**Background**

We build feed-axis units for a large machine-tool manufacturer, which reopens prices with us every year. Each unit needs an AC servo motor with a holding brake and an absolute encoder. Some axes are vertical, so a load must stay up when the power goes. The motor maker has its own machining, press, winding, painting and assembly shops. It buys castings of all kinds, forgings, extrusions, sheet-metal work, powder-metal, plastic and rubber parts, springs, electronics and standard parts from regular suppliers.

**Goals**

- 2 kW at 2000 rpm: 9.55 N m rated, 28.5 N m peak, 2500 rpm at most, from a three-phase 200 V amplifier.
- 17-bit absolute position. Turns are also kept while the machine is off, on a battery in the amplifier.
- With its 24 V DC supply removed, the brake holds at least 35 N m.
- Price to us at most €620, falling 3% a year for three years, at 12,000 motors a year.

**Constraints**

- Machine face: 176 mm square pad, pilot bore 114.3 mm for a 3 mm high spigot, four M12 bolts on a 200 mm circle. The bolts are tightened from the motor's side.
- Our friction coupling takes a plain 35 mm shaft that projects 79 mm, and grips its outer 60 mm.
- Existing cables fit MIL-DTL-5015 receptacles: size 24 (power), 20 (encoder), 10SL (brake).
- At most 215 mm behind the machine face, and 20 kg.
- Shaft load: 2058 N radial at the tip, 980 N axial. Bearing life 20,000 h at 2000 rpm under a mean of 1000 N at the tip.
- IP65, in coolant mist, in air up to 40 °C.

---

**Two kilowatts in 215 mm**

The flange is given at 176 mm, so diameter is free and length is scarce. I therefore make the rotor wide and short. It is 105 mm over its band, in a 106.6 mm stator bore, and the stack is 45 mm long. Peak torque then needs a shear stress in the 0.8 mm gap of 28.5 / (2π × 0.0529² × 0.045) = 36 kPa, and rated torque 12 kPa. A slim rotor with an 80 mm gap diameter would need a 79 mm stack for the same stress. That adds 34 mm to a motor that comes to 193 mm, and breaks the length limit.

The brake also competes for length. Behind the rear bearing it would be easy to reach, but the bearing (16 mm), its spring room (2.5 mm) and a second wall (6 mm) would then need length of their own, up to 24.5 mm in all. I put the brake between rotor and rear bearing instead, and let the bearing's boss reach into the bore of the brake magnet.

The stator has twelve teeth with one coil each, against eight poles. In a closed ring the lane between two coils is 1.2 mm, too narrow for a winding needle. So the 0.5 mm laminations are stamped in the round with a sheared joint behind each slot. Eleven joints end at a 0.7 mm hinge, and the twelfth runs right through. Opened by 15° a hinge, the chain gives the needle 3.4 mm. It then closes true and is welded at one seam. Fast winding on a stamped chain is the first choice that the price makes.

Each coil has 120 turns of 0.75 mm wire on moulded PPS insulators, four coils in parallel to a phase. At 11 A a wire carries 2.75 A, or 6.2 A/mm². With 18.7 m in a coil, the twelve lose about 90 W when hot. A four-layer board joins the coils in star, and epoxy covers it and the end turns.

Sixteen neodymium magnets sit in two rows, 7.5° apart, because cogging repeats every 15° and the rows then cancel its main part. One sintered core serves both rows: turned over on the key, its ribs stand 7.5° from the other's. This saves a second tool. A magnet pulls outward with about 70 N at 2500 rpm, which a bond and a glass-fibre band hold.

**The tip load**

The front bearing's middle is 99 mm from the shaft's tip, and the rear one 111.5 mm further back. With 2058 N at the tip the front bearing carries 2058 × 210.5 / 111.5 = 3,885 N, and the rear 1,827 N. I choose a 6208 in front (30.7 kN) and a 6206 behind. At a mean of 1000 N the front one lasts (30.7 / 1.888)³ million turns, about 36,000 h. Under the full 2058 N all the time it is only 4,100 h. The retainer's screws on a 90 mm circle leave no room for a 90 mm bearing, and I accept that.

The shaft is turned from C45 and ground. Its weakest section is the 34.4 mm relief, 75 mm from the tip: 154 N m gives 39 MPa before notch effect. Even a notch factor of 4 makes that 156 MPa, and C45 bears about 250 MPa in rotating bending. Collar and circlip fix the front inner ring both ways; a cast shoulder and the retainer hold the outer ring. An outward pull of 980 N puts 245 N on each of the retainer's four M5 screws. The rear bearing floats on a wave spring.

Aluminium grows away from steel. At 80 K above room temperature an 83 mm seat opens by 0.07 mm, enough to free a bearing. Both bearings therefore sit in steel liners, pressed in with 0.13 mm and bored to size in place. At the loosest sizes of H7 and h6 the front one has 0.07 mm when cold, and at 100 °C nothing is left of it. More interference or closer bands must cure that before release.

**Housing**

A die-cast barrel 119 mm long would taper by 3.1 mm at 1.5° of draft, while the wall at the flats is only 5.5 mm. An extruded 6063 section needs no draft and is simply sawn, so it is also the cheaper way. Its corners are cut back to leave about 12 mm round each M12 bolt's axis, for head and key. The frame is heated to 130 °C, which opens its bore by 0.4 mm, and goes over the stator. The stator is 0.24 mm oversize, and at nominal sizes about 0.1 mm of grip is left with both at 100 °C. The loosest sizes leave only a few hundredths, so bands for bore and stack, not set yet, must be worked out.

The brackets, the encoder cover and the pedestals under the power and brake receptacles are die cast in A380, with 0.5 mm left where they are machined. Four M8 screws hold each bracket. The rear bearing's reaction puts 1,827 × 0.1135 = 207 N m on the front joint, about 700 N on the worst screw.

**Holding with the power off**

Six springs of about 230 N press an armature on a lined disc, and the disc on a fixed plate. Two faces at 52 mm mean radius hold 2 × 0.3 × 1,385 × 0.052 = 43 N m at a poor friction of 0.3. A brake with one face would need 2,240 N for the bare 35 N m, and its magnet would have to pull that off again.

The gap is 0.25 mm, so disc, armature and spacers are ground. Armature, plate and disc are blanked, the magnet body is turned, and the splined hub is sintered. The splines' 0.2 mm play lets the axis turn about 0.3° before the plate's face holds it. Above half the torque, the 0.3 mm play of the armature's notches can add nearly as much again.

I estimate that the hot coil at 21.6 V pulls 1,510 N over a gap worn to 0.35 mm, against 1,385 N of springs. That margin is thin. Softer springs would widen it, as 35 N m needs only 1,122 N.

**An angle that ignores the shaft's float**

A code disc on the motor's shaft, read from the bracket, would be simplest. But between front bearing and disc, frame and shaft grow apart by 11 × 10⁻⁶ × 149 × 80 = 0.13 mm, and bearing play comes on top, in a reading gap of 0.5 mm. So the encoder is a unit on two small preloaded bearings of its own. A 1:3 taper carries it in the shaft's end, and a 0.3 mm leaf spring keeps its base from turning. It can be calibrated on the bench. A small magnet on the hub is there for counting turns; the battery-fed latches and counter that must read it are not drawn on the board yet. The turned hub is of stainless 303, so that the brake's field stays out of them.

**Coolant and cables**

O-rings seal the bracket joints and the retainer. An oil seal runs on the shaft at 5.2 m/s at most. Cut nitrile gaskets, 2 mm thick, are squeezed to 1.5 mm by metal stops. The cover's ears and the receptacles' corners do lie on rubber, so those screws get only 1 N m (M4) and 0.5 N m (M3).

Three 2 mm² leads run from the potting through a window in the frame to the power receptacle. The earth lead has its own screw on a bare milled seat. The brake receptacle sits on the rear bracket, where the brake can be wired and tried on the bench.

**Closing the motor**

The potted stator goes into the hot frame, then the front bracket goes on. The brake is stacked on the rear bracket with its disc loose, the rotor's hub finds the splines in plain view, and only then do the plate's screws load the springs. This whole rear end enters the stator on guides, against the magnets' pull. Encoder, cover, pedestal and power receptacle follow, and the oil seal goes in last. Encoder and front seal can be replaced without opening the motor; the brake cannot.

**Against the brief**

- Torque and speed: to be tested. With the magnets at 80 °C I estimate 10.3 N m at 11 A and 29.4 N m at 33 A, only 3% above the peak asked. Some 25 K more would use that up, so the magnets' heat must be calculated, and the stack lengthened if it is too much.
- Position: to be tested; disc and reader are made for 131,072 counts a turn. Turns kept on the battery: not met until the latches and counter are on the board.
- Brake: met by calculation, 43 N m at a friction of 0.3 against 35 N m, and 42 N m with the gap worn to 0.35 mm. Release with a worn gap: to be tested.
- Machine face, shaft and receptacles: met. Spigot 114.3 +0/−0.025 mm, shaft projecting 79 mm, of which the outer 73 mm are 35 +0.010/0 mm. Flange 176 mm square, holes on 200 mm, receptacles of sizes 24, 20 and 10SL. Bolt access: met, 12 mm round the axis where an M12 cap head needs 9 mm.
- Length: met for the motor itself, 193 mm over the cover against 215 mm. The brake cable's plug enters from the rear, so its room there is still to be checked: 34 mm remain behind the receptacle. If plug and cable need more, the brake pedestal must turn it sideways.
- Mass: 18 kg by my tally, to be weighed.
- Shaft load and bearing life: met by calculation, 156 MPa with the notch, and about 36,000 h against 20,000 h under the radial mean.
- IP65, and rated load in 40 °C air: to be tested. The winding has no temperature sensor, so the amplifier's overload trip must protect it.
- Price: not costed. Before release a costing must show €620, and €566 after three yearly falls of 3%. The wound chain, extruded frame, die castings, sintered parts and the single core design serve it.

design.py (build123d, millimetres) builds the pieces and their assembly, and ends with product, the parts list, where each made piece names the folder of its shop programs. Its other words: bodies: what moves as one, the first standing still; joins: how the copies of a body hold; joints: a tree, each at 0 in the pose drawn; after: joints that move first; stops: copies that meet at the end of a range; springs: their two ends; cables: drawn only; order: each copy with the way it comes from, and how far; show: about six seconds of the product at work; stands: false if it is held, hung or bolted down; mounted: what a wall, door or bench holds; carries: the load of its use; yearly: how many are made in a year; spec: the ratings, loads, sizes and flows of such a product; drives: what moves each axis; tools: tool points with their payload; tolerances: datums, sizes and fits that matter, by piece. Part 1 of 3:

FILE: design.py
"""AC servo motor, 2 kW at 2000 rpm, with holding brake and 17-bit absolute encoder.

Pieces on the motor's axis are built along their own z, which points to the rear; their y points up.
Names that end in _X are stations behind the mounting face.
"""
import functools
from math import asin, cos, degrees, radians, sin, tan

from build123d import *


# General
EDGE = 0.5                                      # lead-in chamfer
STOCK, SINTER_STOCK = 0.5, 0.4                  # left for machining on castings and in sintered bores
DRAFT, CORE_DRAFT = 1.5, 2
FIT, MILLED_FIT, BOND_PLAY = 0.04, 0.12, 0.02   # play of a pilot, and of a seat for retaining compound
PRESS, LINER_PRESS = 0.05, 0.13                 # interference of a press fit; of steel in aluminium, which grows more when hot
STATOR_SHRINK = 0.24                            # the frame still grips when it is hot
PITCH = {3: 0.5, 4: 0.7, 5: 0.8, 6: 1, 8: 1.25}
TAP_DRILL = {3: 2.5, 4: 3.3, 5: 4.2, 6: 5, 8: 6.8}
CLEAR = {3: 3.4, 4: 4.5, 5: 5.5, 6: 6.6, 8: 9}
DRILL_POINT = 140
WASHER = (8.4, 16, 1.6)                         # ISO 7089 M8
SEAL_T = 1
SEAL_WASHER = {3: (3.6, 7.5, SEAL_T), 4: (4.6, 9, SEAL_T), 5: (5.6, 10, SEAL_T), 6: (6.6, 11, SEAL_T)}      # bonded, under each screw whose hole leads inside
TOOTHED_WASHER = (4.3, 8, 0.5)                  # DIN 6798 A4.3, pressed flat
LOCK_WASHER, EARTH_LOCK = (8.1, 14.8, 2), (4.1, 7.6, 0.9)      # DIN 127 B8 and B4, pressed flat
GASKET_T, GASKET_GAP = 2, 1.5                   # free and squeezed
STOP_W, GASKET_PLAY = 1.2, 0.3                  # a metal stop inside each gasket takes the screws' force

# Front bracket: the 176 mm servo flange, 4 x M12 on a 200 circle, spigot 114.3
FLANGE, FLANGE_T, CORNER_D = 176, 18, 230
AXIS_H = FLANGE / 2
MOUNT_PCD, MOUNT_D = 200, 13.5
SPIGOT_D, SPIGOT_H, SPIGOT_BAND = 114.3, 3, [-0.025, 0]
TIE_PCD, TIE_ANGLE, TIE_DEPTH = 182, 30, 19     # the M8 screws that hold the brackets to the frame
NOTCH_W, NOTCH_DEPTH = 19, 11
RECESS_D, RECESS_X = 109.4, 9
FRONT_SKIN, FRONT_BOSS_D, FRONT_BOSS_X = 4.5, 93, 33
FRONT_RIBS, FRONT_RIB, FRONT_RIB_ANGLE = 8, 4, 15
POCKET_WALL, POCKET_DEPTH, POCKET_BORE, MOUNT_BOSS_D = 2.5, 11.5, 165.4, 21      # pockets in the flange's back
FRONT_SHOULDER_D = 71
REGISTER_L, REGISTER_WALL = 5.5, 3.2
CORD, GROOVE_W, GROOVE_DEPTH = 2, 2.7, 1.5      # O-rings on the registers

# Bearing retainer and oil seal
RETAINER_D, RETAINER_PCD, RETAINER_CBORE, RETAINER_SEAT, RETAINER_DEPTH = 108.8, 90, 13, 7, 12
RETAINER_GAP, RETAINER_NOSE_D = 0.3, 79         # it stands off the recess's floor, so that its nose clamps the bearing
OIL_SEAL = (40, 60, 8)

# Bearings and their liners
FRONT_BEARING, FRONT_BEARING_X, FRONT_LINER_D = (40, 80, 18), 11, 83      # 6208
REAR_BEARING, REAR_BEARING_X, REAR_LINER_D = (30, 62, 16), 123.5, 66      # 6206
FRONT_SHOULDER_X = FRONT_BEARING_X + FRONT_BEARING[2]
WAVE_SPRING = (52, 61, 0.6)
LINER_STOCK = 0.3                               # bored out once the liner is in its bracket
DUST_SEAL, SEAL_OVERSIZE = (20, 30, 4), 0.3

# Frame
FRAME_L, LUG, LUG_R, VALLEY, VALLEY_R = 119, 57.5, 4, 67, 8
TOP_GROOVES, TOP_GROOVE = (33, 41.5, 50), (2.5, 3)
SIDE_GROOVES, SIDE_GROOVE = (27.5, 35), (3.5, 5)
END_RING_D, END_RELIEF = 185, 0.8
FRONT_BORE = 163
WINDOW_X, WINDOW = 112, (34, 26, 6.5)           # for the power leads
SEAT_DEPTH, SEAT_MARGIN, SEAT_R = 0.3, 0.5, 4.5      # milled flat and kept bare for the pedestal and the earth lug
SEAT_H = FLANGE / 2 - SEAT_DEPTH
EARTH_X, EARTH_Y = 85.5, 8
REAR_X = FLANGE_T + FRAME_L

# Rear bracket, from its joint face
REAR_T, REAR_PAD, REAR_PAD_D, TIE_BOSS_D = 9, 11, 152, 17
REAR_FLOOR, REAR_BOSS_L = 5, 14
PILOT_OUT, PILOT_IN, PILOT_H = 86, 79, 4        # ring that centres the cover
ANCHOR_D, ANCHOR_DEPTH = 7.5, 7                 # two bosses in it hold the encoder's tether
PAD_X = REAR_X + REAR_PAD

# Receptacles to MIL-DTL-5015: flange, hole spacing, hole, flange thickness, thread, barrel, rear shell, its length, pin, pin circles
POWER_PLUG = dict(flange=44.5, holes=34.9, hole=3.7, t=3.5, d=38.1, high=18.4, rear=35, deep=8, pin=3.6, rings=((0, 1, 0), (9.8, 6, 30)))
ENCODER_PLUG = dict(flange=38.1, holes=29.4, hole=3.2, t=3, d=31.75, high=18.4, rear=28.6, deep=8, pin=1.6, rings=((0, 1, 0), (4.6, 5, 0), (9.2, 11, 0)))
BRAKE_PLUG = dict(flange=25.4, holes=18.3, hole=3.2, t=2.5, d=15.9, high=14.3, rear=15, deep=5, pin=1.6, rings=((2, 2, 90),))
CUP_L = 4.5                                     # solder cups
POWER_X, ENCODER_X = 112, 168
BRAKE_PLUG_Y, BRAKE_LEAD_HOLE = 61.5, 15        # on the rear bracket, so that the brake is wired and tried on the bench

# Pedestals, from the middle of the receptacle: front, rear, half width
PEDESTAL_H, PEDESTAL_FOOT, PEDESTAL_TOP = 26, (-37.5, 25, 23.5), (-30.5, 23.5, 22.5)
PEDESTAL_ARCH = 1.5                             # the front bulges so far at half height
PEDESTAL_WALL, PEDESTAL_R, PEDESTAL_BOSS = 3, 2.5, 4.2
PEDESTAL_POCKET_X, PEDESTAL_CORED = -27, 20
PEDESTAL_STOPS_W = 38                           # across the four feet
BRAKE_PEDESTAL_W, BRAKE_PEDESTAL_H = 28, 13.5

# Encoder cover
LENGTH = 193
COVER_X = PAD_X + GASKET_GAP
COVER_L = LENGTH - COVER_X
COVER_D, COVER_WALL, COVER_DRUM_L, COVER_END_D = 92, 3, 26.5, 54
COVER_BOSS_W, COVER_BOSS_L, COVER_TOP, COVER_TOP_WALL = 42, 39.5, 56.5, 5
COVER_PCD, COVER_EAR_D, COVER_EAR_T = 106, 11, 8
COVER_RIB_W, COVER_RIB_R, COVER_RIB_ANGLE = 6, 40.6, 25

# Stator: a chain of 12 teeth, which is opened at its hinges for winding
STATOR_D, STATOR_BORE, SHEET, SHEETS, STACK_X = 165, 106.6, 0.5, 90, 38
STACK_L = SHEET * SHEETS
TEETH, TOOTH_W, TIP_BACK, SLOT_FLOOR, SLOT_OPENING = 12, 16, 56, 72, 3
HINGE_WEB, HINGE_HOLE, SHEAR_LINE = 0.7, 1.2, 0.02      # a sheared joint behind each slot ends at a hinge
SEAM_ANGLE, SEAM_NOTCH = 240, 3                 # one runs through to a notch, in which the chain's ends are welded
TOOTH_ANGLES = [(k + 0.5) * 360 / TEETH for k in range(TEETH)]
LINER_WALL, LINER_PLAY, LINER_DRAFT, SKIRT_L, CAP_T = 1, 0.05, 0.25, 22.4, 2
INNER_WING, OUTER_WING, INNER_UPSTAND, OUTER_UPSTAND = 13, 17.6, 9, 12.5
COIL_IN, COIL_OUT, COIL_GAP, WIRE_D, COIL_ENDS = 57.4, 70.6, 0.6, 0.75, (60, 67.5)
RING_IN, RING_OUT, BOARD_T = 113, 160, 1.6      # connection ring
RING_X = STACK_X + STACK_L + OUTER_UPSTAND
PHASE_R, PHASE_ANGLES, PHASE_LEAD_D = 77, (83, 90, 97), 2.6      # 2 mm2 in ETFE; they leave the resin outside the brake
POTTING_FRONT, POTTING_REAR = (162, 13.5), (163, 16.5)      # diameter and length, as the potting mould leaves them

# Rotor: 8 poles in two rows
POLES, SKEW, CORE_D, CORE_BORE, CORE_L = 8, 7.5, 95, 44, STACK_L / 2
POLE_RIB = (1.8, 1)
MAGNET_CROWN, MAGNET_EDGE, MAGNET_GAP, BAND_T = 4.5, 1.5, 2, 0.5
BALANCE_D, BALANCE_T, BALANCE_PCD, BALANCE_HOLE = 104, 4, 80, 6
CORE_KEY, HUB_KEY = (12, 8, 40, 5), (10, 8, 18, 5)      # DIN 6885 A: width, height, length, depth in the shaft
KEYWAY_PLAY = (0.04, 0.3)

# Brake
BRAKE_D, BRAKE_PCD, AIR_GAP = 148, 132, 0.25
PLATE_X, PLATE_T, PLATE_BORE = 102.6, 4.8, 86
DISC_D, DISC_T, LINING_BORE = 120, 2.8, 88
LINED_T = 6.8                                   # disc, bond lines and linings, ground as one to 0.02 after bonding
LINING_T = (LINED_T - DISC_T) / 2
ARMATURE_T, ARMATURE_BORE = 5.8, 75
ARMATURE_X = PLATE_X + PLATE_T + LINED_T
YOKE_X = ARMATURE_X + ARMATURE_T + AIR_GAP
YOKE_L, YOKE_BORE = REAR_X + REAR_FLOOR - YOKE_X, 75
YOKE_GROOVE = (92, 118, 15.5)
YOKE_LEAD_R, YOKE_LEAD_D, GROMMET_BORE = 56.5, 4.5, 2.5
SPACER_D, SPACER_L, SPACER_ANGLE, SPACER_DEPTH = 10, YOKE_X - PLATE_X - PLATE_T, 60, 9
SPRINGS, SPRING_ANGLE, SPRING_D, SPRING_WIRE, SPRING_POCKET = 6, 30, 10.5, 2, (11, 17)
SPRING_L, SPRING_FREE, SPRING_COILS = SPRING_POCKET[1] + AIR_GAP, 21.6, 5
YOKE_SCREW_DEPTH = 11
HUB_X, HUB_L, HUB_BORE, HUB_PRESS = 99, 20, 35, 0.03
HUB_LEAD = 5                                    # a cone on the teeth centres the loose disc
SPLINES, SPLINE_ROOT, SPLINE_TIP, SPLINE_W, SPLINE_PLAY = 16, 64, 71, 6, 0.2

# Encoder: a unit on two bearings of its own, carried by the shaft and kept from turning by a leaf spring
SHAFT_END_X, TAPER_D, TAPER, TAPER_L, TAPER_THREAD = 149, 11, 1 / 3, 9.5, 10      # the 1:3 seat lets go when its screw is undone
TETHER_X, TETHER_T, TETHER_TURN = PAD_X + PILOT_H, 0.3, 45
TETHER_SIDE, TETHER_BORE, TETHER_LUG, TETHER_EYE = 45, 30, 6.5, 7
ARM_Y, ARM_W, ARM_ENDS = 28, 2, (7.5, 23.5)     # two short arms go to the encoder, two long ones to the rear bracket
CODE_BEARING, CODE_BEARING_X, CODE_SPACER = (12, 21, 5), 154, (18.6, 20.9, 2)      # 6801
CODE_BEARINGS_X = (CODE_BEARING_X, CODE_BEARING_X + CODE_BEARING[2] + CODE_SPACER[2])
CODE_SHOULDER_X = CODE_BEARINGS_X[1] + CODE_BEARING[2]
CODE_SPRING, CODE_SPRING_ROOM, CODE_CLIP = (12.2, 15, 0.2), 1, (12, 11.5, 1, 1.1)
CODE_HUB_X, CODE_TAPER_X, CODE_NOSE_X, CODE_NECK_D = 140.5, 150, 171.3, 14.5
CODE_D, CODE_BORE, CODE_T, CODE_X, CODE_FLANGE, TRACK_R = 44, 12, 1, 169, (26, 2), 18
BASE_X, BASE_T, BASE_BOSS_D, BASE_SEAT_D, BASE_BORE = TETHER_X + TETHER_T, 3, 27, CODE_BEARING[1] + BOND_PLAY, 19
BASE_WALL, BASE_WALL_H = (55, 60), 15
POST_PCD, POST_ANGLE, POST_D, POST_DEPTH = 58, 30, 7.5, 8
DOWEL, DOWEL_DEPTH = (2, 6), 4                  # ISO 2338; two set the board's reader on the track
TURN_MAGNET = (18, 1.2)
LAMP_CARRIER, LAMP_CAN, LAMP_LEAD_R, LAMP_SEAT = (11, 7, 1.6), (5.4, 5.5), 24.5, 0.5
SENSOR, GRATING, CODE_GAP = (5, 5, 1), (4.5, 4.5, 0.5), 0.5
BOARD_D, BOARD_BORE, BOARD_X = 66, 10, CODE_X + CODE_T + CODE_GAP + GRATING[2] + SENSOR[2]
SOCKET, SOCKET_Y, SOCKET_PITCH, PLUG_H = (10.75, 4.25, 4.05), 20, 1.25, 7.3      # JST GH, six ways

# Shaft: each land's diameter and where it ends
SHAFT_OUT, CENTRE_HOLE = 79, (6.7, 3.15, 7)      # DIN 332 A
OUTPUT_BAND = [0, 0.01]                         # the output end takes a friction coupling
SEAT_BANDS = {2: [-0.008, 0.003], 6: [-0.004, 0.012], 7: [-0.008, 0.001]}      # by land, from its drawn size: 40 k5 front bearing, 35 p6 brake hub, 30 k5 rear bearing
RELIEF = (2, 0.3)
FRONT_CLIP, HUB_CLIP = (40, 37.5, 1.75, 1.85), (35, 33, 1.5, 1.6)      # DIN 471: shaft, groove, thickness, groove width
TRACK_D, TRACK_LEAD = OIL_SEAL[0] - 0.2, (3, 25)      # the bearing passes the seal's track without touching; length and angle of its lead-in
LANDS = [(35, -4), (TRACK_D, FRONT_BEARING_X - FRONT_CLIP[3]), (FRONT_BEARING[0] + 0.01, FRONT_SHOULDER_X), (50, STACK_X - BALANCE_T),
         (CORE_BORE + PRESS, STACK_X + STACK_L + BALANCE_T + 1), (42, HUB_X), (HUB_BORE + HUB_PRESS, REAR_BEARING_X),
         (REAR_BEARING[0] + 0.01, REAR_BEARING_X + REAR_BEARING[2] + 1), (DUST_SEAL[0], SHAFT_END_X)]
TRACK, COLLAR = 1, 3                            # indices of the seal's track and of the largest land
GROUND = (0, 1, 2, 4, 6, 7, 8)


# ---------------------------------------------------------------- sketches and cutters

def polar(radius, angle):
    return radius * cos(radians(angle)), radius * sin(radians(angle))


def circle_of(diameter, count, first=0):
    return [polar(diameter / 2, first + k * 360 / count) for k in range(count)]


def square_of(spacing):
    return [(sx * spacing / 2, sy * spacing / 2) for sx, sy in ((1, 1), (-1, 1), (-1, -1), (1, -1))]


def chamfered(points):
    """Corners (r, z) or (r, z, chamfer) as plain corners."""
    plain = []
    for k, (r, z, *size) in enumerate(points):
        if not size:
            plain.append((r, z))
            continue
        for other in (points[k - 1], points[(k + 1) % len(points)]):
            way = Vector(other[0] - r, other[1] - z).normalized() * size[0]
            plain.append((r + way.X, z + way.Y))
    return plain


def section(points, rounded=(), radius=1):
    """Half section of a turned shape; rounded lists the corners that take a radius."""
    with BuildSketch(Plane.XZ) as sketch:
        Polygon(*chamfered(points), align=None)
        if rounded:
            fillet([sketch.vertices().sort_by_distance(points[k][:2])[0] for k in rounded], radius)
    return sketch.sketch


def bush(bore, outside, length, edge=EDGE):
    return [(bore / 2, 0, edge), (outside / 2, 0, edge), (outside / 2, length, edge), (bore / 2, length, edge)]


def slope(height, angle=DRAFT):
    return height * tan(radians(angle))


def point_of(d):
    return d / 2 / tan(radians(DRILL_POINT / 2))


def drill_depth(d, depth):
    return depth + 3 * PITCH[d]


@functools.cache
def tapped(d, depth):
    """A blind tapped hole, down from z = 0."""
    core, deep = TAP_DRILL[d], drill_depth(d, depth)
    with BuildPart() as hole:
        revolve(section([(0, 0), (d / 2, 0), (d / 2, -depth), (core / 2, -depth), (core / 2, -deep), (0, -deep - point_of(core))]), Axis.Z)
    return hole.part


def up_from(z):
    """Workplane for holes that enter a face that looks toward -z; it mirrors y."""
    return Plane((0, 0, z), x_dir=(1, 0, 0), z_dir=(0, 0, -1))


def flipped(points):
    return [(x, -y) for x, y in points]


def register(bore, root, way):
    """From its root to its end: a register for that bore, with the O-ring's groove."""
    r, land = (bore - FIT) / 2, (REGISTER_L - GROOVE_W) / 2
    floor = bore / 2 - GROOVE_DEPTH
    return [(r, root), (r, root + way * land), (floor, root + way * land), (floor, root + way * (land + GROOVE_W)),
            (r, root + way * (land + GROOVE_W)), (r, root + way * REGISTER_L, EDGE)]


TIES = circle_of(TIE_PCD, 4, TIE_ANGLE)
MOUNTS = circle_of(MOUNT_PCD, 4, 45)
RETAINER_SCREWS = circle_of(RETAINER_PCD, 4, 45)
COVER_SCREWS = circle_of(COVER_PCD, 4, 45)
YOKE_SCREWS = circle_of(BRAKE_PCD, 4, 45)
SPACERS = circle_of(BRAKE_PCD, 3, SPACER_ANGLE)
SPRING_PLACES = circle_of(BRAKE_PCD, SPRINGS, SPRING_ANGLE)
POSTS = circle_of(POST_PCD, 3, POST_ANGLE)
EYES = [tuple(Vector(ARM_ENDS[k % 2], ARM_Y).rotate(Axis.Z, TETHER_TURN + 90 * k))[:2] for k in range(4)]
FEET, ANCHORS = EYES[::2], EYES[1::2]
PHASE_PADS = [polar(PHASE_R, a) for a in PHASE_ANGLES]
BALANCE_HOLES = circle_of(BALANCE_PCD, POLES)
FAR = CORNER_D / 2 + 5                          # a radius outside every piece


def body_outline(half=FLANGE / 2):
    """The square with relieved corners that frame and rear bracket share."""
    corner = [(half, LUG), (VALLEY, LUG), (LUG, VALLEY), (LUG, half)]
    with BuildSketch() as sketch:
        Polygon(*[(x * c - y * s, x * s + y * c) for c, s in ((1, 0), (0, 1), (-1, 0), (0, -1)) for x, y in corner], align=None)
        fillet([v for v in sketch.vertices() if max(abs(v.X), abs(v.Y)) < half - 1], VALLEY_R)
        fillet([v for v in sketch.vertices() if max(abs(v.X), abs(v.Y)) > half - 1], LUG_R)
    return sketch.sketch


# ---------------------------------------------------------------- housing

FRONT_PARTING = FLANGE_T + STOCK
FRONT_OUTSIDE = [(FAR, 0), (SPIGOT_D / 2, 0), (SPIGOT_D / 2, -SPIGOT_H, EDGE)]
FRONT_INSIDE = [(RECESS_D / 2, -SPIGOT_H, EDGE), (RECESS_D / 2, RECESS_X), (FRONT_LINER_D / 2, RECESS_X, EDGE), (FRONT_LINER_D / 2, FRONT_SHOULDER_X),
                (FRONT_SHOULDER_D / 2, FRONT_SHOULDER_X), (FRONT_SHOULDER_D / 2, FRONT_BOSS_X + 1)]
FRONT_REGISTER = register(FRONT_BORE, FLANGE_T, 1)


def flange_pockets(depth):
    """At that depth: the pockets in one quarter of the flange's back, round the register, the bolt's boss and the screw's notch."""
    inset = slope(depth, CORE_DRAFT)
    start, edge = FRONT_RIB / 2 + inset, FLANGE / 2 - POCKET_WALL - inset
    with BuildSketch(Plane.XY.offset(FRONT_PARTING - depth)) as sketch:
        Polygon((start, start), (edge, start), (edge, edge), (start, edge), align=None)
        Circle(POCKET_BORE / 2 + inset, mode=Mode.SUBTRACT)
        with Locations(MOUNTS[0]):
            Circle(MOUNT_BOSS_D / 2 + inset, mode=Mode.SUBTRACT)
            Rectangle(2 * MOUNT_BOSS_D, FRONT_RIB + 2 * inset, rotation=45, mode=Mode.SUBTRACT)
            with Locations((-inset, -inset)):
                Rectangle(MOUNT_BOSS_D, MOUNT_BOSS_D, align=Align.MIN, mode=Mode.SUBTRACT)
        with Locations((TIES[0][0] + NOTCH_W / 2, TIES[0][1])):
            SlotCenterToCenter(NOTCH_W, NOTCH_W + 2 * (POCKET_WALL + inset) - 1, mode=Mode.SUBTRACT)
        fillet(sketch.vertices(), 1.2 - inset)
    return sketch.sketch.faces().sort_by(Axis.Y)


@functools.cache
def front_casting():
    inner = FRONT_BORE / 2 - REGISTER_WALL
    recess, seat, shoulder = RECESS_D / 2 - STOCK, FRONT_LINER_D / 2 - STOCK, FRONT_SHOULDER_D / 2 - STOCK
    nose, step, top = -SPIGOT_H - STOCK, RECESS_X + FRONT_SKIN, FLANGE_T + REGISTER_L + STOCK
    wall, boss = RECESS_D / 2 + FRONT_SKIN - STOCK, FRONT_BOSS_D / 2
    with BuildPart() as part:
        with BuildSketch(Plane.XY.offset(FRONT_PARTING)):
            Rectangle(FLANGE, FLANGE)
            Circle(CORNER_D / 2, mode=Mode.INTERSECT)
        extrude(amount=-FRONT_PARTING - STOCK, taper=DRAFT)
        # spigot, register and bearing boss
        revolve(section([(0, nose), (SPIGOT_D / 2 + STOCK, nose), (SPIGOT_D / 2 + STOCK + slope(SPIGOT_H, 3), -STOCK), (0, -STOCK)]), Axis.Z)
        revolve(section([(0, FRONT_PARTING), (FRONT_BORE / 2 + STOCK + slope(REGISTER_L, 3), FRONT_PARTING), (FRONT_BORE / 2 + STOCK, top),
                         (boss, top), (boss, FRONT_BOSS_X), (0, FRONT_BOSS_X)]), Axis.Z)
        # cored out from behind
        revolve(section([(boss - 0.7, FRONT_BOSS_X + 1), (boss, step), (wall, step), (wall + 0.5, FRONT_SKIN), (inner - 0.7, FRONT_SKIN),
                         (inner, top), (inner, FRONT_BOSS_X + 1)], (1, 2, 3, 4), 1.5), Axis.Z, mode=Mode.SUBTRACT)
        with BuildSketch(Plane.XY.offset(FRONT_SKIN - 1)):
            with PolarLocations((boss + inner) / 2, FRONT_RIBS, FRONT_RIB_ANGLE):
                Rectangle(inner - boss + 4, FRONT_RIB)
        extrude(amount=FLANGE_T - FRONT_SKIN, taper=CORE_DRAFT)
        with Locations(*[(x, y, RECESS_X) for x, y in RETAINER_SCREWS]):
            Cone(6, 5.3, RETAINER_DEPTH + 6, align=(Align.CENTER, Align.CENTER, Align.MIN))
        with Locations(*[(x, y, RECESS_X - STOCK) for x, y in RETAINER_SCREWS]):
            Cone(1.8, 1.4, RETAINER_DEPTH, align=(Align.CENTER, Align.CENTER, Align.MIN), mode=Mode.SUBTRACT)
        for mouth, floor in zip(flange_pockets(0), flange_pockets(POCKET_DEPTH)):
            pocket = loft([mouth, floor], mode=Mode.PRIVATE)
            with PolarLocations(0, 4):
                add(pocket, mode=Mode.SUBTRACT)
        # recess for the retainer and bearing seat
        revolve(section([(0, nose), (recess, nose), (recess - 0.5, RECESS_X - STOCK), (seat, RECESS_X - STOCK), (seat - 0.6, FRONT_SHOULDER_X - STOCK),
                         (shoulder, FRONT_SHOULDER_X - STOCK), (shoulder - 0.2, FRONT_BOSS_X), (0, FRONT_BOSS_X)], (2, 4)), Axis.Z, mode=Mode.SUBTRACT)
        # notches for the frame screws, and cores for the mounting holes
        with BuildSketch(Plane.XY.offset(NOTCH_DEPTH)):
            with PolarLocations(0, 4):
                with Locations((TIES[0][0] + NOTCH_W / 2, TIES[0][1])):
                    SlotCenterToCenter(NOTCH_W, NOTCH_W - 1)
        extrude(amount=-NOTCH_DEPTH - 1, taper=-CORE_DRAFT, mode=Mode.SUBTRACT)
        with Locations(*[(x, y, -STOCK) for x, y in MOUNTS]):
            Cone(MOUNT_D / 2 - 0.3, MOUNT_D / 2 - 1, FRONT_PARTING + STOCK, align=(Align.CENTER, Align.CENTER, Align.MIN), mode=Mode.SUBTRACT)
    return part.part


def make_front_bracket():
    with BuildPart() as part:
        add(front_casting())
        end = FLANGE_T + REGISTER_L
        revolve(section([*FRONT_OUTSIDE, *FRONT_INSIDE, (SPIGOT_D / 2, FRONT_BOSS_X + 1), (SPIGOT_D / 2, end), *FRONT_REGISTER[::-1], (FAR, FLANGE_T)]),
                Axis.Z, mode=Mode.INTERSECT)
        with Locations(*MOUNTS):
            Hole(MOUNT_D / 2)
        with Locations(*TIES):
            Hole(CLEAR[8] / 2)
        with Locations(up_from(RECESS_X)):
            with Locations(*RETAINER_SCREWS):
                add(tapped(5, RETAINER_DEPTH), mode=Mode.SUBTRACT)
    return part.part


RETAINER_T = SPIGOT_H + RECESS_X - RETAINER_GAP
RETAINER_L = SPIGOT_H + FRONT_BEARING_X
SEAL_SEAT = OIL_SEAL[2] + 1.5
RETAINER_STEP = RETAINER_T + RETAINER_GAP - GROOVE_DEPTH      # the O-ring seals on the recess's floor, so the retainer lifts out by hand
RETAINER_PILOT_R, RETAINER_RING_R = (RECESS_D - FIT) / 2, RECESS_D / 2 - GROOVE_W
RETAINER_REGISTER = [(RETAINER_PILOT_R, RETAINER_T - REGISTER_L), (RETAINER_PILOT_R, RETAINER_STEP, 0.3), (RETAINER_RING_R, RETAINER_STEP), (RETAINER_RING_R, RETAINER_T, 0.3)]
RETAINER_OUTSIDE = [(OIL_SEAL[1] / 2, 0, EDGE), (RETAINER_D / 2, 0, 0.3), (RETAINER_D / 2, RETAINER_T - REGISTER_L), *RETAINER_REGISTER,
                    (RETAINER_NOSE_D / 2, RETAINER_T), (RETAINER_NOSE_D / 2, RETAINER_L, 0.3)]
RETAINER_INSIDE = [(FRONT_SHOULDER_D / 2, RETAINER_L), (FRONT_SHOULDER_D / 2, RETAINER_L - 1.5), (OIL_SEAL[1] / 2 - 3, RETAINER_L - 1.5),
                   (OIL_SEAL[1] / 2 - 3, SEAL_SEAT), (OIL_SEAL[1] / 2, SEAL_SEAT)]


def make_retainer():
    with BuildPart() as part:
        revolve(section(RETAINER_OUTSIDE + RETAINER_INSIDE), Axis.Z)
        with Locations(up_from(0)):
            with Locations(*RETAINER_SCREWS):
                CounterBoreHole(CLEAR[5] / 2, RETAINER_CBORE / 2, RETAINER_SEAT)
    return part.part


FRONT_LINER = (FRONT_BEARING[1] + 0.01, FRONT_LINER_D + LINER_PRESS, FRONT_SHOULDER_X - RECESS_X)
REAR_LINER = (REAR_BEARING[1] + 0.02, REAR_LINER_D + LINER_PRESS, REAR_BOSS_L + REAR_FLOOR)


def make_liner(size):
    with BuildPart() as part:
        revolve(section(bush(*size, 0.4)), Axis.Z)
    return part.part


def frame_section(bore):
    with BuildSketch() as sketch:
        add(body_outline())
        with Locations(*[(s * x, t * FLANGE / 2) for x in TOP_GROOVES for s in (1, -1) for t in (1, -1)]):
            RectangleRounded(TOP_GROOVE[0], 2 * TOP_GROOVE[1], 1, mode=Mode.SUBTRACT)
        with Locations(*[(t * FLANGE / 2, s * y) for y in SIDE_GROOVES for s in (1, -1) for t in (1, -1)]):
            RectangleRounded(2 * SIDE_GROOVE[1], SIDE_GROOVE[0], 1, mode=Mode.SUBTRACT)
        Circle(bore / 2, mode=Mode.SUBTRACT)
    return sketch.sketch


STATOR_STOP = STACK_X - FLANGE_T
FRAME_BORE = [(STATOR_D / 2, FRAME_L, 0.8), (STATOR_D / 2, STATOR_STOP), (FRONT_BORE / 2, STATOR_STOP), (FRONT_BORE / 2, 0, 0.8)]
FRAME_TOP = Plane((0, FLANGE / 2, -FLANGE_T), x_dir=(0, 0, 1), z_dir=(0, 1, 0))       # its x is the station, its y across
POWER_SCREWS = [(POWER_X + x, y) for x, y in square_of(POWER_PLUG["holes"])]
SEAT_X, SEAT_W = POWER_X + PEDESTAL_FOOT[0] - SEAT_MARGIN, 2 * (PEDESTAL_FOOT[2] + SEAT_MARGIN)
FRAME_WALL = 9                                  # a depth that passes the wall at each of these holes


def make_frame():
    ring = END_RING_D / 2
    with BuildPart() as part:
        extrude(frame_section(FRONT_BORE - 2), FRAME_L)
        revolve(section([(FAR, END_RELIEF), (FAR, FRAME_L - END_RELIEF), (ring + END_RELIEF, FRAME_L - END_RELIEF), (ring, FRAME_L), *FRAME_BORE,
                         (ring, 0), (ring + END_RELIEF, END_RELIEF)]), Axis.Z, mode=Mode.INTERSECT)
        with Locations(*[(x, y, FRAME_L) for x, y in TIES]):
            add(tapped(8, TIE_DEPTH), mode=Mode.SUBTRACT)
        with Locations(up_from(0)):
            with Locations(*flipped(TIES)):
                add(tapped(8, TIE_DEPTH), mode=Mode.SUBTRACT)
        with BuildSketch(FRAME_TOP):
            with Locations((WINDOW_X, 0)):
                RectangleRounded(*WINDOW)
            with Locations(*POWER_SCREWS):
                Circle(3 / 2)
            with Locations((EARTH_X, EARTH_Y)):
                Circle(4 / 2)
        extrude(amount=-FRAME_WALL, mode=Mode.SUBTRACT)
        with BuildSketch(FRAME_TOP):
            with Locations((SEAT_X, 0)):
                RectangleRounded(REAR_X - SEAT_X + SEAT_R, SEAT_W, SEAT_R, align=(Align.MIN, Align.CENTER))
        extrude(amount=-SEAT_DEPTH, mode=Mode.SUBTRACT)
    return part.part


REAR_REGISTER = register(STATOR_D, 0, -1)
REAR_BOSS_R = (YOKE_BORE - MILLED_FIT) / 2
REAR_DISH_R = STATOR_D / 2 - REGISTER_WALL - 1.5
REAR_SEAT = [(REAR_LINER_D / 2, -REAR_BOSS_L, EDGE), (REAR_LINER_D / 2, REAR_FLOOR), (DUST_SEAL[0] / 2 + 2, REAR_FLOOR)]
REAR_SEAL_BORE = [(DUST_SEAL[0] / 2 + 2, REAR_PAD - DUST_SEAL[2]), (DUST_SEAL[1] / 2, REAR_PAD - DUST_SEAL[2]), (DUST_SEAL[1] / 2, REAR_PAD, EDGE),
                  (DUST_SEAL[1] / 2 + 2, REAR_PAD), (DUST_SEAL[1] / 2 + 2, REAR_PAD + PILOT_H)]
REAR_PILOT = [((PILOT_OUT - 0.2) / 2, REAR_PAD + PILOT_H, EDGE), ((PILOT_OUT - 0.2) / 2, REAR_PAD), (FAR, REAR_PAD)]


@functools.cache
def rear_casting():
    pad, end, tip, floor = REAR_PAD + STOCK, -REGISTER_L - STOCK, -REAR_BOSS_L - STOCK, REAR_FLOOR - STOCK
    ring, seat, hole, seal = pad + PILOT_H, REAR_LINER_D / 2 - STOCK, DUST_SEAL[0] / 2 + 2 - STOCK, DUST_SEAL[1] / 2 - STOCK
    with BuildPart() as part:
        extrude(body_outline().moved(Pos(0, 0, -STOCK)), REAR_T + STOCK, taper=DRAFT)
        with Locations(*[(x, y, REAR_T) for x, y in TIES]):
            Cone(TIE_BOSS_D / 2, TIE_BOSS_D / 2 - 0.2, pad - REAR_T, align=(Align.CENTER, Align.CENTER, Align.MIN))
        with Locations(*[(x, y, -STOCK) for x, y in TIES]):
            Cone(CLEAR[8] / 2 - 0.9, CLEAR[8] / 2 - 0.3, pad + STOCK, align=(Align.CENTER, Align.CENTER, Align.MIN), mode=Mode.SUBTRACT)
        # register, pad and pilot ring
        revolve(section([(0, end), (STATOR_D / 2 + STOCK, end), (STATOR_D / 2 + STOCK + 0.3, -STOCK), (REAR_PAD_D / 2 + 1, -STOCK), (REAR_PAD_D / 2 + 1, REAR_T),
                         (REAR_PAD_D / 2, pad), (PILOT_OUT / 2 + STOCK + 0.2, pad), (PILOT_OUT / 2 + STOCK, ring), (PILOT_IN / 2 + 0.3, ring),
                         (PILOT_IN / 2, REAR_PAD), (0, REAR_PAD)]), Axis.Z)
        with Locations(*[(x, y, REAR_PAD) for x, y in ANCHORS]):
            Cone(ANCHOR_D / 2 + 0.3, ANCHOR_D / 2, ring - REAR_PAD, align=(Align.CENTER, Align.CENTER, Align.MIN))
        # dish for the brake, round the bearing boss
        revolve(section([(0, end), (REAR_DISH_R + 0.6, end), (REAR_DISH_R, floor), (0, floor)], (2,), 0.8), Axis.Z, mode=Mode.SUBTRACT)
        revolve(section([(seat, tip), (REAR_BOSS_R + STOCK, tip), (REAR_BOSS_R + STOCK + 0.6, floor), (seat - 0.6, floor)]), Axis.Z)
        revolve(section([(0, floor), (hole - 0.2, floor), (hole, REAR_PAD - DUST_SEAL[2] + STOCK), (seal - 0.3, REAR_PAD - DUST_SEAL[2] + STOCK), (seal, pad), (0, pad)]),
                Axis.Z, mode=Mode.SUBTRACT)
    return part.part


YOKE_SEAT_R = BRAKE_D / 2 + 2
BRAKE_PLUG_SCREWS = [(BRAKE_PLUG_Y + x, y) for x, y in square_of(BRAKE_PLUG["holes"])]


def make_rear_bracket():
    with BuildPart() as part:
        add(rear_casting())
        revolve(section([(FAR, 0), *REAR_REGISTER, (YOKE_SEAT_R, -REGISTER_L), (YOKE_SEAT_R, REAR_FLOOR), (REAR_BOSS_R, REAR_FLOOR),
                         (REAR_BOSS_R, -REAR_BOSS_L, EDGE), *REAR_SEAT, *REAR_SEAL_BORE, *REAR_PILOT]), Axis.Z, mode=Mode.INTERSECT)
        for places, d in ((TIES, CLEAR[8]), (YOKE_SCREWS, CLEAR[6]), (COVER_SCREWS, 4), (BRAKE_PLUG_SCREWS, 3), ([(BRAKE_PLUG_Y, 0)], BRAKE_LEAD_HOLE)):
            with Locations(*places):
                Hole(d / 2)
        with Locations(*[(x, y, REAR_PAD + PILOT_H) for x, y in ANCHORS]):
            add(tapped(3, ANCHOR_DEPTH), mode=Mode.SUBTRACT)
    return part.part


def mouth_of(plug):
    return plug["rear"] / 2 + GASKET_PLAY


def stop_ring(plug):
    """The lip round a receptacle's hole on which its flange is screwed down."""
    r = mouth_of(plug)
    with BuildPart() as part:
        revolve(section([(r, 0), (r + STOP_W, 0), (r + STOP_W, GASKET_GAP), (r, GASKET_GAP)]), Axis.Z)
    return part.part


CAST_STOP = GASKET_GAP + STOCK


def pedestal_size(z):
    """Front, rear and half width at that height."""
    share = z / PEDESTAL_H
    front, rear, half = (a + (b - a) * share for a, b in zip(PEDESTAL_FOOT, PEDESTAL_TOP))
    return front - 4 * PEDESTAL_ARCH * share * (1 - share), rear, half


def pedestal_outline(z):
    front, rear, half = pedestal_size(z)
    with BuildSketch(Plane.XY.offset(z)) as sketch:
        with Locations(((front + rear) / 2, 0)):
            RectangleRounded(rear - front, 2 * half, PEDESTAL_R)
    return sketch.sketch


def pedestal_room(z):
    """The room inside at that height, between the four screw bosses."""
    front, rear, half = pedestal_size(z)
    wall, near = PEDESTAL_WALL, POWER_PLUG["holes"] / 2 - PEDESTAL_BOSS - slope(z)
    side = [(rear - wall, near), (near, near), (near, half - wall), (-near, half - wall), (-near, near), (front + wall, near)]
    with BuildSketch(Plane.XY.offset(z)) as sketch:
        Polygon(*side, *flipped(side)[::-1], align=None)
        fillet([v for v in sketch.vertices() if abs(abs(v.X) - near) + abs(abs(v.Y) - near) < 0.01], 4)
        fillet([v for v in sketch.vertices() if abs(v.Y) > half - wall - 0.01 or v.X > rear - wall - 0.01 or v.X < front + wall + 0.01], 1.2)
    return sketch.sketch


PEDESTAL_ROOF = PEDESTAL_H - PEDESTAL_WALL - 0.5
PEDESTAL_FOOT_R = PEDESTAL_BOSS - 0.1


@functools.cache
def pedestal_casting():
    mouth, lead, neck, upright = mouth_of(POWER_PLUG), 2.8, PEDESTAL_H + CAST_STOP - PEDESTAL_ROOF, (Align.CENTER, Align.CENTER, Align.MIN)
    with BuildPart() as part:
        loft([pedestal_outline(k * PEDESTAL_H / 2) for k in range(3)])
        fillet(part.faces().sort_by(Axis.Z)[-1].edges(), 1)
        loft([pedestal_room(k * PEDESTAL_ROOF / 2) for k in range(3)], mode=Mode.SUBTRACT)
        # lip and feet, milled and kept bare: they carry the screws' force, and earth receptacle and pedestal to the frame
        with Locations((0, 0, PEDESTAL_H)):
            Cone(mouth + STOP_W, mouth + STOP_W - slope(CAST_STOP), CAST_STOP, align=upright)
        with Locations((0, 0, PEDESTAL_ROOF)):
            Cone(mouth - STOCK, mouth - STOCK - slope(neck), neck, align=upright, mode=Mode.SUBTRACT)
        with BuildSketch():
            with Locations(*square_of(POWER_PLUG["holes"])):
                Circle(PEDESTAL_FOOT_R)
                Circle(lead + 0.1, mode=Mode.SUBTRACT)
            Rectangle(2 * PEDESTAL_FOOT[1], PEDESTAL_STOPS_W, mode=Mode.INTERSECT)
        extrude(amount=-CAST_STOP)
        # cored leads for the screw holes, and pockets in the front corners
        with Locations(*square_of(POWER_PLUG["holes"])):
            Cone(lead, 2, PEDESTAL_CORED, align=upright, mode=Mode.SUBTRACT)
        with BuildSketch():
            with Locations(*[(PEDESTAL_POCKET_X, side * POWER_PLUG["holes"] / 2) for side in (1, -1)]):
                RectangleRounded(7.5, 5.5, 2)
        extrude(amount=PEDESTAL_CORED, taper=CORE_DRAFT, mode=Mode.SUBTRACT)
    return part.part


@functools.cache
def brake_pedestal_casting():
    mouth, high, upright = mouth_of(BRAKE_PLUG), BRAKE_PEDESTAL_H + 2 * CAST_STOP, (Align.CENTER, Align.CENTER, Align.MIN)
    with BuildPart() as part:
        with BuildSketch():
            RectangleRounded(BRAKE_PEDESTAL_W, BRAKE_PEDESTAL_W, PEDESTAL_R + 1.5)
        extrude(amount=BRAKE_PEDESTAL_H, taper=DRAFT)
        with Locations(up_from(0), Plane.XY.offset(BRAKE_PEDESTAL_H)):
            Cone(mouth + STOP_W, mouth + STOP_W - slope(CAST_STOP), CAST_STOP, align=upright)
        with Locations((0, 0, -CAST_STOP)):
            Cone(mouth - STOCK, mouth - STOCK - slope(high), high, align=upright, mode=Mode.SUBTRACT)
        with Locations(*square_of(BRAKE_PLUG["holes"])):      # cored leads for the screw holes
            Cone(1.5, 1.2, BRAKE_PEDESTAL_H - PEDESTAL_WALL, align=upright, mode=Mode.SUBTRACT)
    return part.part


def make_pedestal(casting, high, plug):
    with BuildPart() as part:
        add(casting)
        split(bisect_by=Plane.XY.offset(-GASKET_GAP), keep=Keep.TOP)
        split(bisect_by=Plane.XY.offset(high + GASKET_GAP), keep=Keep.BOTTOM)
        Hole(mouth_of(plug))
        with Locations(*square_of(plug["holes"])):
            Hole(CLEAR[3] / 2)
    return part.part


def cover_outline(inset, top):
    with BuildSketch() as sketch:
        Circle(COVER_D / 2 - inset)
        Rectangle(COVER_BOSS_W - 2 * inset, top, align=(Align.CENTER, Align.MIN))
        fillet([v for v in sketch.vertices() if v.Y > 1], 1.5)
    return sketch.sketch


def cover_ears():
    with BuildSketch() as sketch:
        with PolarLocations(COVER_PCD / 2 - 4, 4, 45):
            SlotCenterToCenter(8, COVER_EAR_D)
        Circle(COVER_D / 2 - COVER_WALL / 2, mode=Mode.SUBTRACT)
    return sketch.sketch


COVER_FACE = Plane((0, COVER_TOP, ENCODER_X - COVER_X), x_dir=(0, 0, 1), z_dir=(0, 1, 0))
COVER_HOLE = 2 * mouth_of(ENCODER_PLUG)


def cover_body(inset, top):
    """A drum with a conical back, and the boss for the receptacle."""
    r = COVER_D / 2 - inset
    with BuildPart() as part:
        with BuildSketch(Plane.XZ) as drum:
            Polygon((0, 0), (r, 0), (r - slope(COVER_DRUM_L), COVER_DRUM_L - inset / 2), (COVER_END_D / 2 - inset / 3, COVER_L - inset), (0, COVER_L - inset), align=None)
            fillet([v for v in drum.vertices() if v.X > 1 and v.Y > 1], 6 - inset)
        revolve(axis=Axis.Z)
        with BuildSketch():
            RectangleRounded(COVER_BOSS_W - 2 * inset, top, 2 if inset else 2.5, align=(Align.CENTER, Align.MIN))
        extrude(amount=COVER_BOSS_L - inset, taper=DRAFT)
    return part.part


COVER_ROOM_TOP = COVER_TOP - COVER_TOP_WALL + 0.5
COVER_CAST_TOP = COVER_TOP + GASKET_GAP + STOCK + slope(COVER_BOSS_L)


def cover_core(length):
    """Cores the receptacle's hole; it reaches that far above the seat."""
    below, r = COVER_TOP_WALL + 1, COVER_HOLE / 2 - 2 * STOCK
    with BuildPart(COVER_FACE.offset(-below)) as part:
        Cone(r, r + slope(below + length, CORE_DRAFT), below + length, align=(Align.CENTER, Align.CENTER, Align.MIN))
    return part.part


@functools.cache
def cover_casting():
    with BuildPart() as part:
        add(cover_body(0, COVER_CAST_TOP))
        extrude(cover_ears(), COVER_EAR_T, taper=CORE_DRAFT)
        add(cover_body(COVER_WALL, COVER_ROOM_TOP), mode=Mode.SUBTRACT)
        add(cover_core(COVER_TOP_WALL), mode=Mode.SUBTRACT)
        # a rib near each ear comes down on the rear bracket's pilot ring
        with BuildSketch(Plane.XY.offset(PILOT_H - GASKET_GAP)):
            for side in (1, -1):
                with PolarLocations(COVER_RIB_R + COVER_RIB_W / 2, 2, side * COVER_RIB_ANGLE):
                    RectangleRounded(COVER_RIB_W, COVER_RIB_W, 1)
        ribs = extrude(amount=COVER_L, taper=-DRAFT, mode=Mode.PRIVATE)
        add(ribs & cover_body(COVER_WALL / 2, COVER_ROOM_TOP))
    return part.part


def make_cover():
    with BuildPart() as part:
        add(cover_casting())
        split(bisect_by=COVER_FACE, keep=Keep.BOTTOM)
        with Locations(COVER_FACE):
            add(stop_ring(ENCODER_PLUG))
        with BuildSketch(COVER_FACE):
            Circle(COVER_HOLE / 2)
            with Locations(*square_of(ENCODER_PLUG["holes"])):
                Circle(3 / 2)
        extrude(amount=-COVER_TOP_WALL - 2, mode=Mode.SUBTRACT)
        with Locations(*COVER_SCREWS):
            Hole(CLEAR[4] / 2)
    return part.part


# ---------------------------------------------------------------- gaskets

def make_plug_gasket(plug):
    with BuildPart() as part:
        with BuildSketch():
            side = max(plug["flange"], plug["holes"] + 9.5)
            RectangleRounded(side, side, 4)
            Circle(mouth_of(plug) + STOP_W + GASKET_PLAY, mode=Mode.SUBTRACT)
            with Locations(*square_of(plug["holes"])):
                Circle(CLEAR[3] / 2, mode=Mode.SUBTRACT)
        extrude(amount=GASKET_T)
    return part.part


def make_pedestal_gasket():
    """Its opening fits round the pedestal's four feet, which keep it in place."""
    front, near = PEDESTAL_FOOT[0] + PEDESTAL_WALL, POWER_PLUG["holes"] / 2 - PEDESTAL_BOSS
    with BuildPart() as part:
        with BuildSketch():
            add(pedestal_outline(0))
            RectangleRounded(POWER_PLUG["holes"] + 2 * (PEDESTAL_FOOT_R + GASKET_PLAY), PEDESTAL_STOPS_W + 2 * GASKET_PLAY, 1, mode=Mode.SUBTRACT)
            RectangleRounded(-front, 2 * near, 1.2, align=(Align.MAX, Align.CENTER), mode=Mode.SUBTRACT)
        extrude(amount=GASKET_T)
    return part.part


def make_cover_gasket():
    with BuildPart() as part:
        with BuildSketch():
            add(cover_outline(-0.3, COVER_TOP - 0.5))
            add(cover_ears())
            add(cover_outline(COVER_WALL, COVER_ROOM_TOP), mode=Mode.SUBTRACT)
            with Locations(*COVER_SCREWS):
                Circle(CLEAR[4] / 2, mode=Mode.SUBTRACT)
        extrude(amount=GASKET_T)
    return part.part


# ---------------------------------------------------------------- stator

HALF_SLOT = 180 / TEETH
SLOT_CORNER = SLOT_FLOOR / cos(radians(HALF_SLOT))


def slot_outline(mouth):
    """The slot on +x, from its opening at that radius."""
    lip, spread = SLOT_OPENING / 2 / cos(radians(HALF_SLOT)), tan(radians(HALF_SLOT))
    side = [(mouth, mouth * spread - lip), (TIP_BACK, TIP_BACK * spread - lip), (TIP_BACK, TOOTH_W / 2), (SLOT_FLOOR, TOOTH_W / 2)]
    side = [Vector(x, y).rotate(Axis.Z, -HALF_SLOT) for x, y in side]
    return [*[(p.X, p.Y) for p in side], (SLOT_CORNER, 0), *[(p.X, -p.Y) for p in side[::-1]]]


HINGE_R = (STATOR_D + STATOR_SHRINK - HINGE_HOLE) / 2 - HINGE_WEB
HINGE_ANGLES = [SEAM_ANGLE + k * 360 / TEETH for k in range(1, TEETH)]


def lamination_sketch(outside):
    """Stamped in the round, so that it closes true again after winding."""
    with BuildSketch() as slot:
        Polygon(*slot_outline(STATOR_BORE / 2 - 4), align=None)
    with BuildSketch() as sketch:
        Circle(outside / 2)
        Circle(STATOR_BORE / 2, mode=Mode.SUBTRACT)
        with PolarLocations(0, TEETH):
            add(slot.sketch, mode=Mode.SUBTRACT)
        with Locations(*[polar(HINGE_R, a) for a in HINGE_ANGLES]):
            Circle(HINGE_HOLE / 2, mode=Mode.SUBTRACT)
        with Locations(polar(STATOR_D / 2, SEAM_ANGLE)):
            Circle(SEAM_NOTCH / 2, mode=Mode.SUBTRACT)
        with PolarLocations(SLOT_FLOOR, TEETH):
            Rectangle(HINGE_R - SLOT_FLOOR, SHEAR_LINE, align=(Align.MIN, Align.CENTER), mode=Mode.SUBTRACT)
    return sketch.sketch


def make_lamination():
    with BuildPart() as part:
        extrude(lamination_sketch(STATOR_D + STATOR_SHRINK), SHEET)
    return part.part

def skirt_section(play, z, side):
    """The channel that lines one side of the tooth."""
    a, b, y = TIP_BACK + play, SLOT_FLOOR - play, TOOTH_W / 2 + play
    corners = [(a, y), (b, y), (b, OUTER_WING + play), (b - LINER_WALL, OUTER_WING + play), (b - LINER_WALL, y + LINER_WALL),
               (a + LINER_WALL, y + LINER_WALL), (a + LINER_WALL, INNER_WING + play), (a, INNER_WING + play)]
    with BuildSketch(Plane.XY.offset(z)) as sketch:
        Polygon(*[(x, side * y) for x, y in corners[::side]], align=None)
    return sketch.sketch


UPSTAND_T = 1.8
INNER_FACE, OUTER_FACE = TIP_BACK + LINER_PLAY + LINER_WALL, SLOT_FLOOR - LINER_PLAY - LINER_WALL
WEB = TOOTH_W / 2 + LINER_PLAY + LINER_WALL


@functools.cache
def insulator_upstands():
    with BuildPart() as part:
        for x, wing, high in ((INNER_FACE - UPSTAND_T / 2, INNER_WING, INNER_UPSTAND), (OUTER_FACE + UPSTAND_T / 2, OUTER_WING, OUTER_UPSTAND)):
            with BuildSketch():
                with Locations((x, 0)):
                    Rectangle(UPSTAND_T, 2 * (wing + LINER_PLAY))
            extrude(amount=high, taper=1)
    return part.part


def make_insulator():
    """Half a bobbin; its origin lies on the motor's axis, in the stack's end face."""
    with BuildPart() as part:
        with BuildSketch(Plane.YZ.offset(INNER_FACE - 1)) as cap:
            Trapezoid(2 * WEB, CAP_T, 88, align=(Align.CENTER, Align.MIN))
            fillet(cap.vertices().group_by(Axis.Y)[-1], 1.5)
        extrude(amount=OUTER_FACE - INNER_FACE + 2)
        add(insulator_upstands())
        for side in (1, -1):
            loft([skirt_section(LINER_PLAY, 0, side), skirt_section(LINER_PLAY + LINER_DRAFT, -SKIRT_L, side)])
    return part.part


COIL_WINDOW = WEB + LINER_DRAFT
COIL_END_TOP = STACK_L + OUTER_UPSTAND + BOARD_T + 0.8


@functools.cache
def coil_body():
    with BuildPart() as part:
        for x in (COIL_IN, COIL_OUT):
            build = x * tan(radians(HALF_SLOT)) - COIL_GAP - COIL_WINDOW
            with BuildSketch(Plane.YZ.offset(x)):
                with Locations((0, STACK_L / 2)):
                    RectangleRounded(2 * (COIL_WINDOW + build), STACK_L + 2 * (CAP_T + build), build + 1)
        loft()
        with BuildSketch(Plane.XY.offset(STACK_L + CAP_T + 1)):
            with Locations(*[(x, 0) for x in COIL_ENDS]):
                Circle(WIRE_D / 2)
        extrude(amount=COIL_END_TOP - STACK_L - CAP_T - 1)
    return part.part


def make_coil():
    """120 turns round one tooth, with both ends led to the connection ring."""
    with BuildPart() as part:
        add(coil_body())
        with BuildSketch(Plane.YZ):
            with Locations((0, STACK_L / 2)):
                RectangleRounded(2 * COIL_WINDOW, STACK_L + 2 * CAP_T, 1)
        extrude(amount=STATOR_D / 2, mode=Mode.SUBTRACT)
    return part.part


COIL_HOLE, PHASE_HOLE = 1, 2.2


def make_connection_ring():
    with BuildPart() as part:
        with BuildSketch():
            Circle(RING_OUT / 2)
            Circle(RING_IN / 2, mode=Mode.SUBTRACT)
            with Locations(*[polar(r, a) for a in TOOTH_ANGLES for r in COIL_ENDS]):
                Circle(COIL_HOLE / 2, mode=Mode.SUBTRACT)
            with Locations(*PHASE_PADS):
                Circle(PHASE_HOLE / 2, mode=Mode.SUBTRACT)
        extrude(amount=BOARD_T)
    return part.part


def make_potting(rear):      # the resin also fills the slots
    """Resin round the end turns, from the stack's end face outward."""
    outside, length = POTTING_REAR if rear else POTTING_FRONT
    with BuildPart() as part:
        with BuildSketch():
            Circle(outside / 2)
            Circle(STATOR_BORE / 2, mode=Mode.SUBTRACT)
        extrude(amount=length)
        with PolarLocations(0, TEETH, HALF_SLOT):
            with Locations((0, 0, -STACK_L) if rear else Rot(180, 0, 0)):
                add(coil_body(), mode=Mode.SUBTRACT)
            with Locations(((INNER_FACE + OUTER_FACE) / 2, 0, 0)):
                Box(OUTER_FACE - INNER_FACE + 2, 2 * WEB, 2 * CAP_T, mode=Mode.SUBTRACT)
            add(insulator_upstands(), mode=Mode.SUBTRACT)
        if rear:
            with BuildSketch(Plane.XY.offset(OUTER_UPSTAND)):
                Circle(RING_OUT / 2)
                Circle(RING_IN / 2, mode=Mode.SUBTRACT)
            extrude(amount=BOARD_T, mode=Mode.SUBTRACT)
            # the phase leads are cast in, so that the resin covers their joints
            with BuildSketch(Plane.XY.offset(OUTER_UPSTAND + BOARD_T)):
                with Locations(*PHASE_PADS):
                    Circle(PHASE_LEAD_D / 2)
            extrude(amount=length, mode=Mode.SUBTRACT)
    return part.part


# ---------------------------------------------------------------- rotor

def land_span(k):
    return (LANDS[k - 1][1] if k else -SHAFT_OUT), LANDS[k][1]


def shaft_contour(grinding=0):
    """From the tip to the rear end, with that stock on the ground lands."""
    points = []
    for k, (d, _) in enumerate(LANDS):
        start, end = land_span(k)
        r, edge = d / 2 + grinding * (k in GROUND), (1 if k == 0 else EDGE) + grinding * (k in GROUND)
        if k == TRACK:
            points += [(d / 2 - slope(*TRACK_LEAD), start), (r, start + TRACK_LEAD[0] + grinding / slope(1, TRACK_LEAD[1]))]
        elif k == TRACK + 1:      # it rises within the circlip's groove
            points.append((r, start + FRONT_CLIP[3]))
        else:
            points.append((r, start, edge) if k in (0, COLLAR) else (r, start))
        points.append((r, end, edge) if k >= COLLAR else (r, end))
    return points


def shaft_grooves():
    """Reliefs beside the ground shoulders, and the circlips' grooves: floor diameter, from, to."""
    reliefs = [(round(LANDS[k][0] - 2 * RELIEF[1], 1), *((land_span(k)[1] - RELIEF[0], land_span(k)[1]) if k < COLLAR else (land_span(k)[0], land_span(k)[0] + RELIEF[0])))
               for k in GROUND if k != TRACK]
    return reliefs + [(FRONT_CLIP[1], FRONT_BEARING_X - FRONT_CLIP[3], FRONT_BEARING_X), (HUB_CLIP[1], HUB_X + HUB_L, HUB_X + HUB_L + HUB_CLIP[3])]


KEYS = [(CORE_KEY, CORE_BORE, STACK_X + STACK_L / 2), (HUB_KEY, HUB_BORE, HUB_X + HUB_L / 2)]


def taper_r(x):
    """Radius of the encoder's seat at that station."""
    return (TAPER_D + (x - SHAFT_END_X) * TAPER) / 2


TAPER_FLOOR_X = SHAFT_END_X - TAPER_L
TAPER_SEAT = [(taper_r(SHAFT_END_X), SHAFT_END_X, 0.3), (taper_r(TAPER_FLOOR_X), TAPER_FLOOR_X)]


def make_shaft():
    mouth, pilot, deep = CENTRE_HOLE
    cone = (mouth - pilot) / 2 / tan(radians(30))
    with BuildPart() as part:
        revolve(section([(0, deep + point_of(pilot) - SHAFT_OUT), (pilot / 2, deep - SHAFT_OUT), (pilot / 2, cone - SHAFT_OUT), (mouth / 2, -SHAFT_OUT),
                         *shaft_contour(), *TAPER_SEAT, (0, TAPER_FLOOR_X)]), Axis.Z)
        for d, start, end in shaft_grooves():
            revolve(section([(d / 2, start), (d / 2 + 2, start), (d / 2 + 2, end), (d / 2, end)]), Axis.Z, mode=Mode.SUBTRACT)
        for (width, high, length, depth), d, middle in KEYS:
            with BuildSketch(Plane((0, d / 2 - depth, middle), x_dir=(0, 0, 1), z_dir=(0, 1, 0))):
                SlotOverall(length, width)
            extrude(amount=high, mode=Mode.SUBTRACT)
        with Locations((0, 0, TAPER_FLOOR_X)):
            add(tapped(4, TAPER_THREAD), mode=Mode.SUBTRACT)
    return part.part


def keyed_bore(bore, key):
    """The hole as it is sintered."""
    width, high, _, depth = key
    with BuildSketch() as sketch:
        Circle(bore / 2 - SINTER_STOCK)
        RectangleRounded(width + KEYWAY_PLAY[0], bore / 2 - depth + high + KEYWAY_PLAY[1], 0.3, align=(Align.CENTER, Align.MIN))
    return sketch.sketch


RIB_ANGLE = 90 + SKEW / 2      # a core that is turned over on the key stands SKEW from the other


def core_outline():
    with BuildSketch() as sketch:
        Circle(CORE_D / 2)
        with PolarLocations(CORE_D / 2, POLES, RIB_ANGLE):
            Rectangle(2 * POLE_RIB[1], POLE_RIB[0])
    return sketch.sketch


def bore_cutter(bore, length):
    return section([(0, 0), (bore / 2 + EDGE, 0), (bore / 2, EDGE), (bore / 2, length - EDGE), (bore / 2 + EDGE, length), (0, length)])


def make_rotor_core():
    with BuildPart() as part:
        extrude(core_outline(), CORE_L)
        extrude(keyed_bore(CORE_BORE, CORE_KEY), CORE_L, mode=Mode.SUBTRACT)
        revolve(bore_cutter(CORE_BORE, CORE_L), Axis.Z, mode=Mode.SUBTRACT)
    return part.part


def magnet_section():
    seat, edge, crown = CORE_D / 2, CORE_D / 2 + MAGNET_EDGE, CORE_D / 2 + MAGNET_CROWN
    half = lambda r: 180 / POLES - degrees(asin(MAGNET_GAP / 2 / r))
    with BuildSketch() as sketch:
        with BuildLine():
            inner = ThreePointArc(polar(seat, half(seat)), (seat, 0), polar(seat, -half(seat)))
            outer = ThreePointArc(polar(edge, -half(edge)), (crown, 0), polar(edge, half(edge)))
            Line(inner @ 1, outer @ 0)
            Line(outer @ 1, inner @ 0)
        make_face()
    return sketch.sketch


def make_magnet():
    with BuildPart() as part:
        extrude(magnet_section(), CORE_L, dir=(0, 0, 1))
    return part.part


MAGNET_ROWS = [(0, RIB_ANGLE + 180 / POLES), (CORE_L, RIB_ANGLE - SKEW + 180 / POLES)]


def make_band():
    with BuildPart() as part:
        Cylinder(CORE_D / 2 + MAGNET_CROWN + BAND_T, STACK_L, align=(Align.CENTER, Align.CENTER, Align.MIN))
        for z, angle in MAGNET_ROWS:
            with BuildSketch(Plane.XY.offset(z)):
                Circle(CORE_D / 2 + MAGNET_EDGE - 0.2)
                with PolarLocations(0, POLES, angle):
                    add(magnet_section())
            extrude(amount=CORE_L, dir=(0, 0, 1), mode=Mode.SUBTRACT)
    return part.part


def make_balance_ring():
    with BuildPart() as part:
        with BuildSketch():
            Circle(BALANCE_D / 2)
            with Locations(*BALANCE_HOLES):
                Circle(BALANCE_HOLE / 2, mode=Mode.SUBTRACT)
        extrude(amount=BALANCE_T)
        revolve(bore_cutter(CORE_BORE, BALANCE_T), Axis.Z, mode=Mode.SUBTRACT)
    return part.part
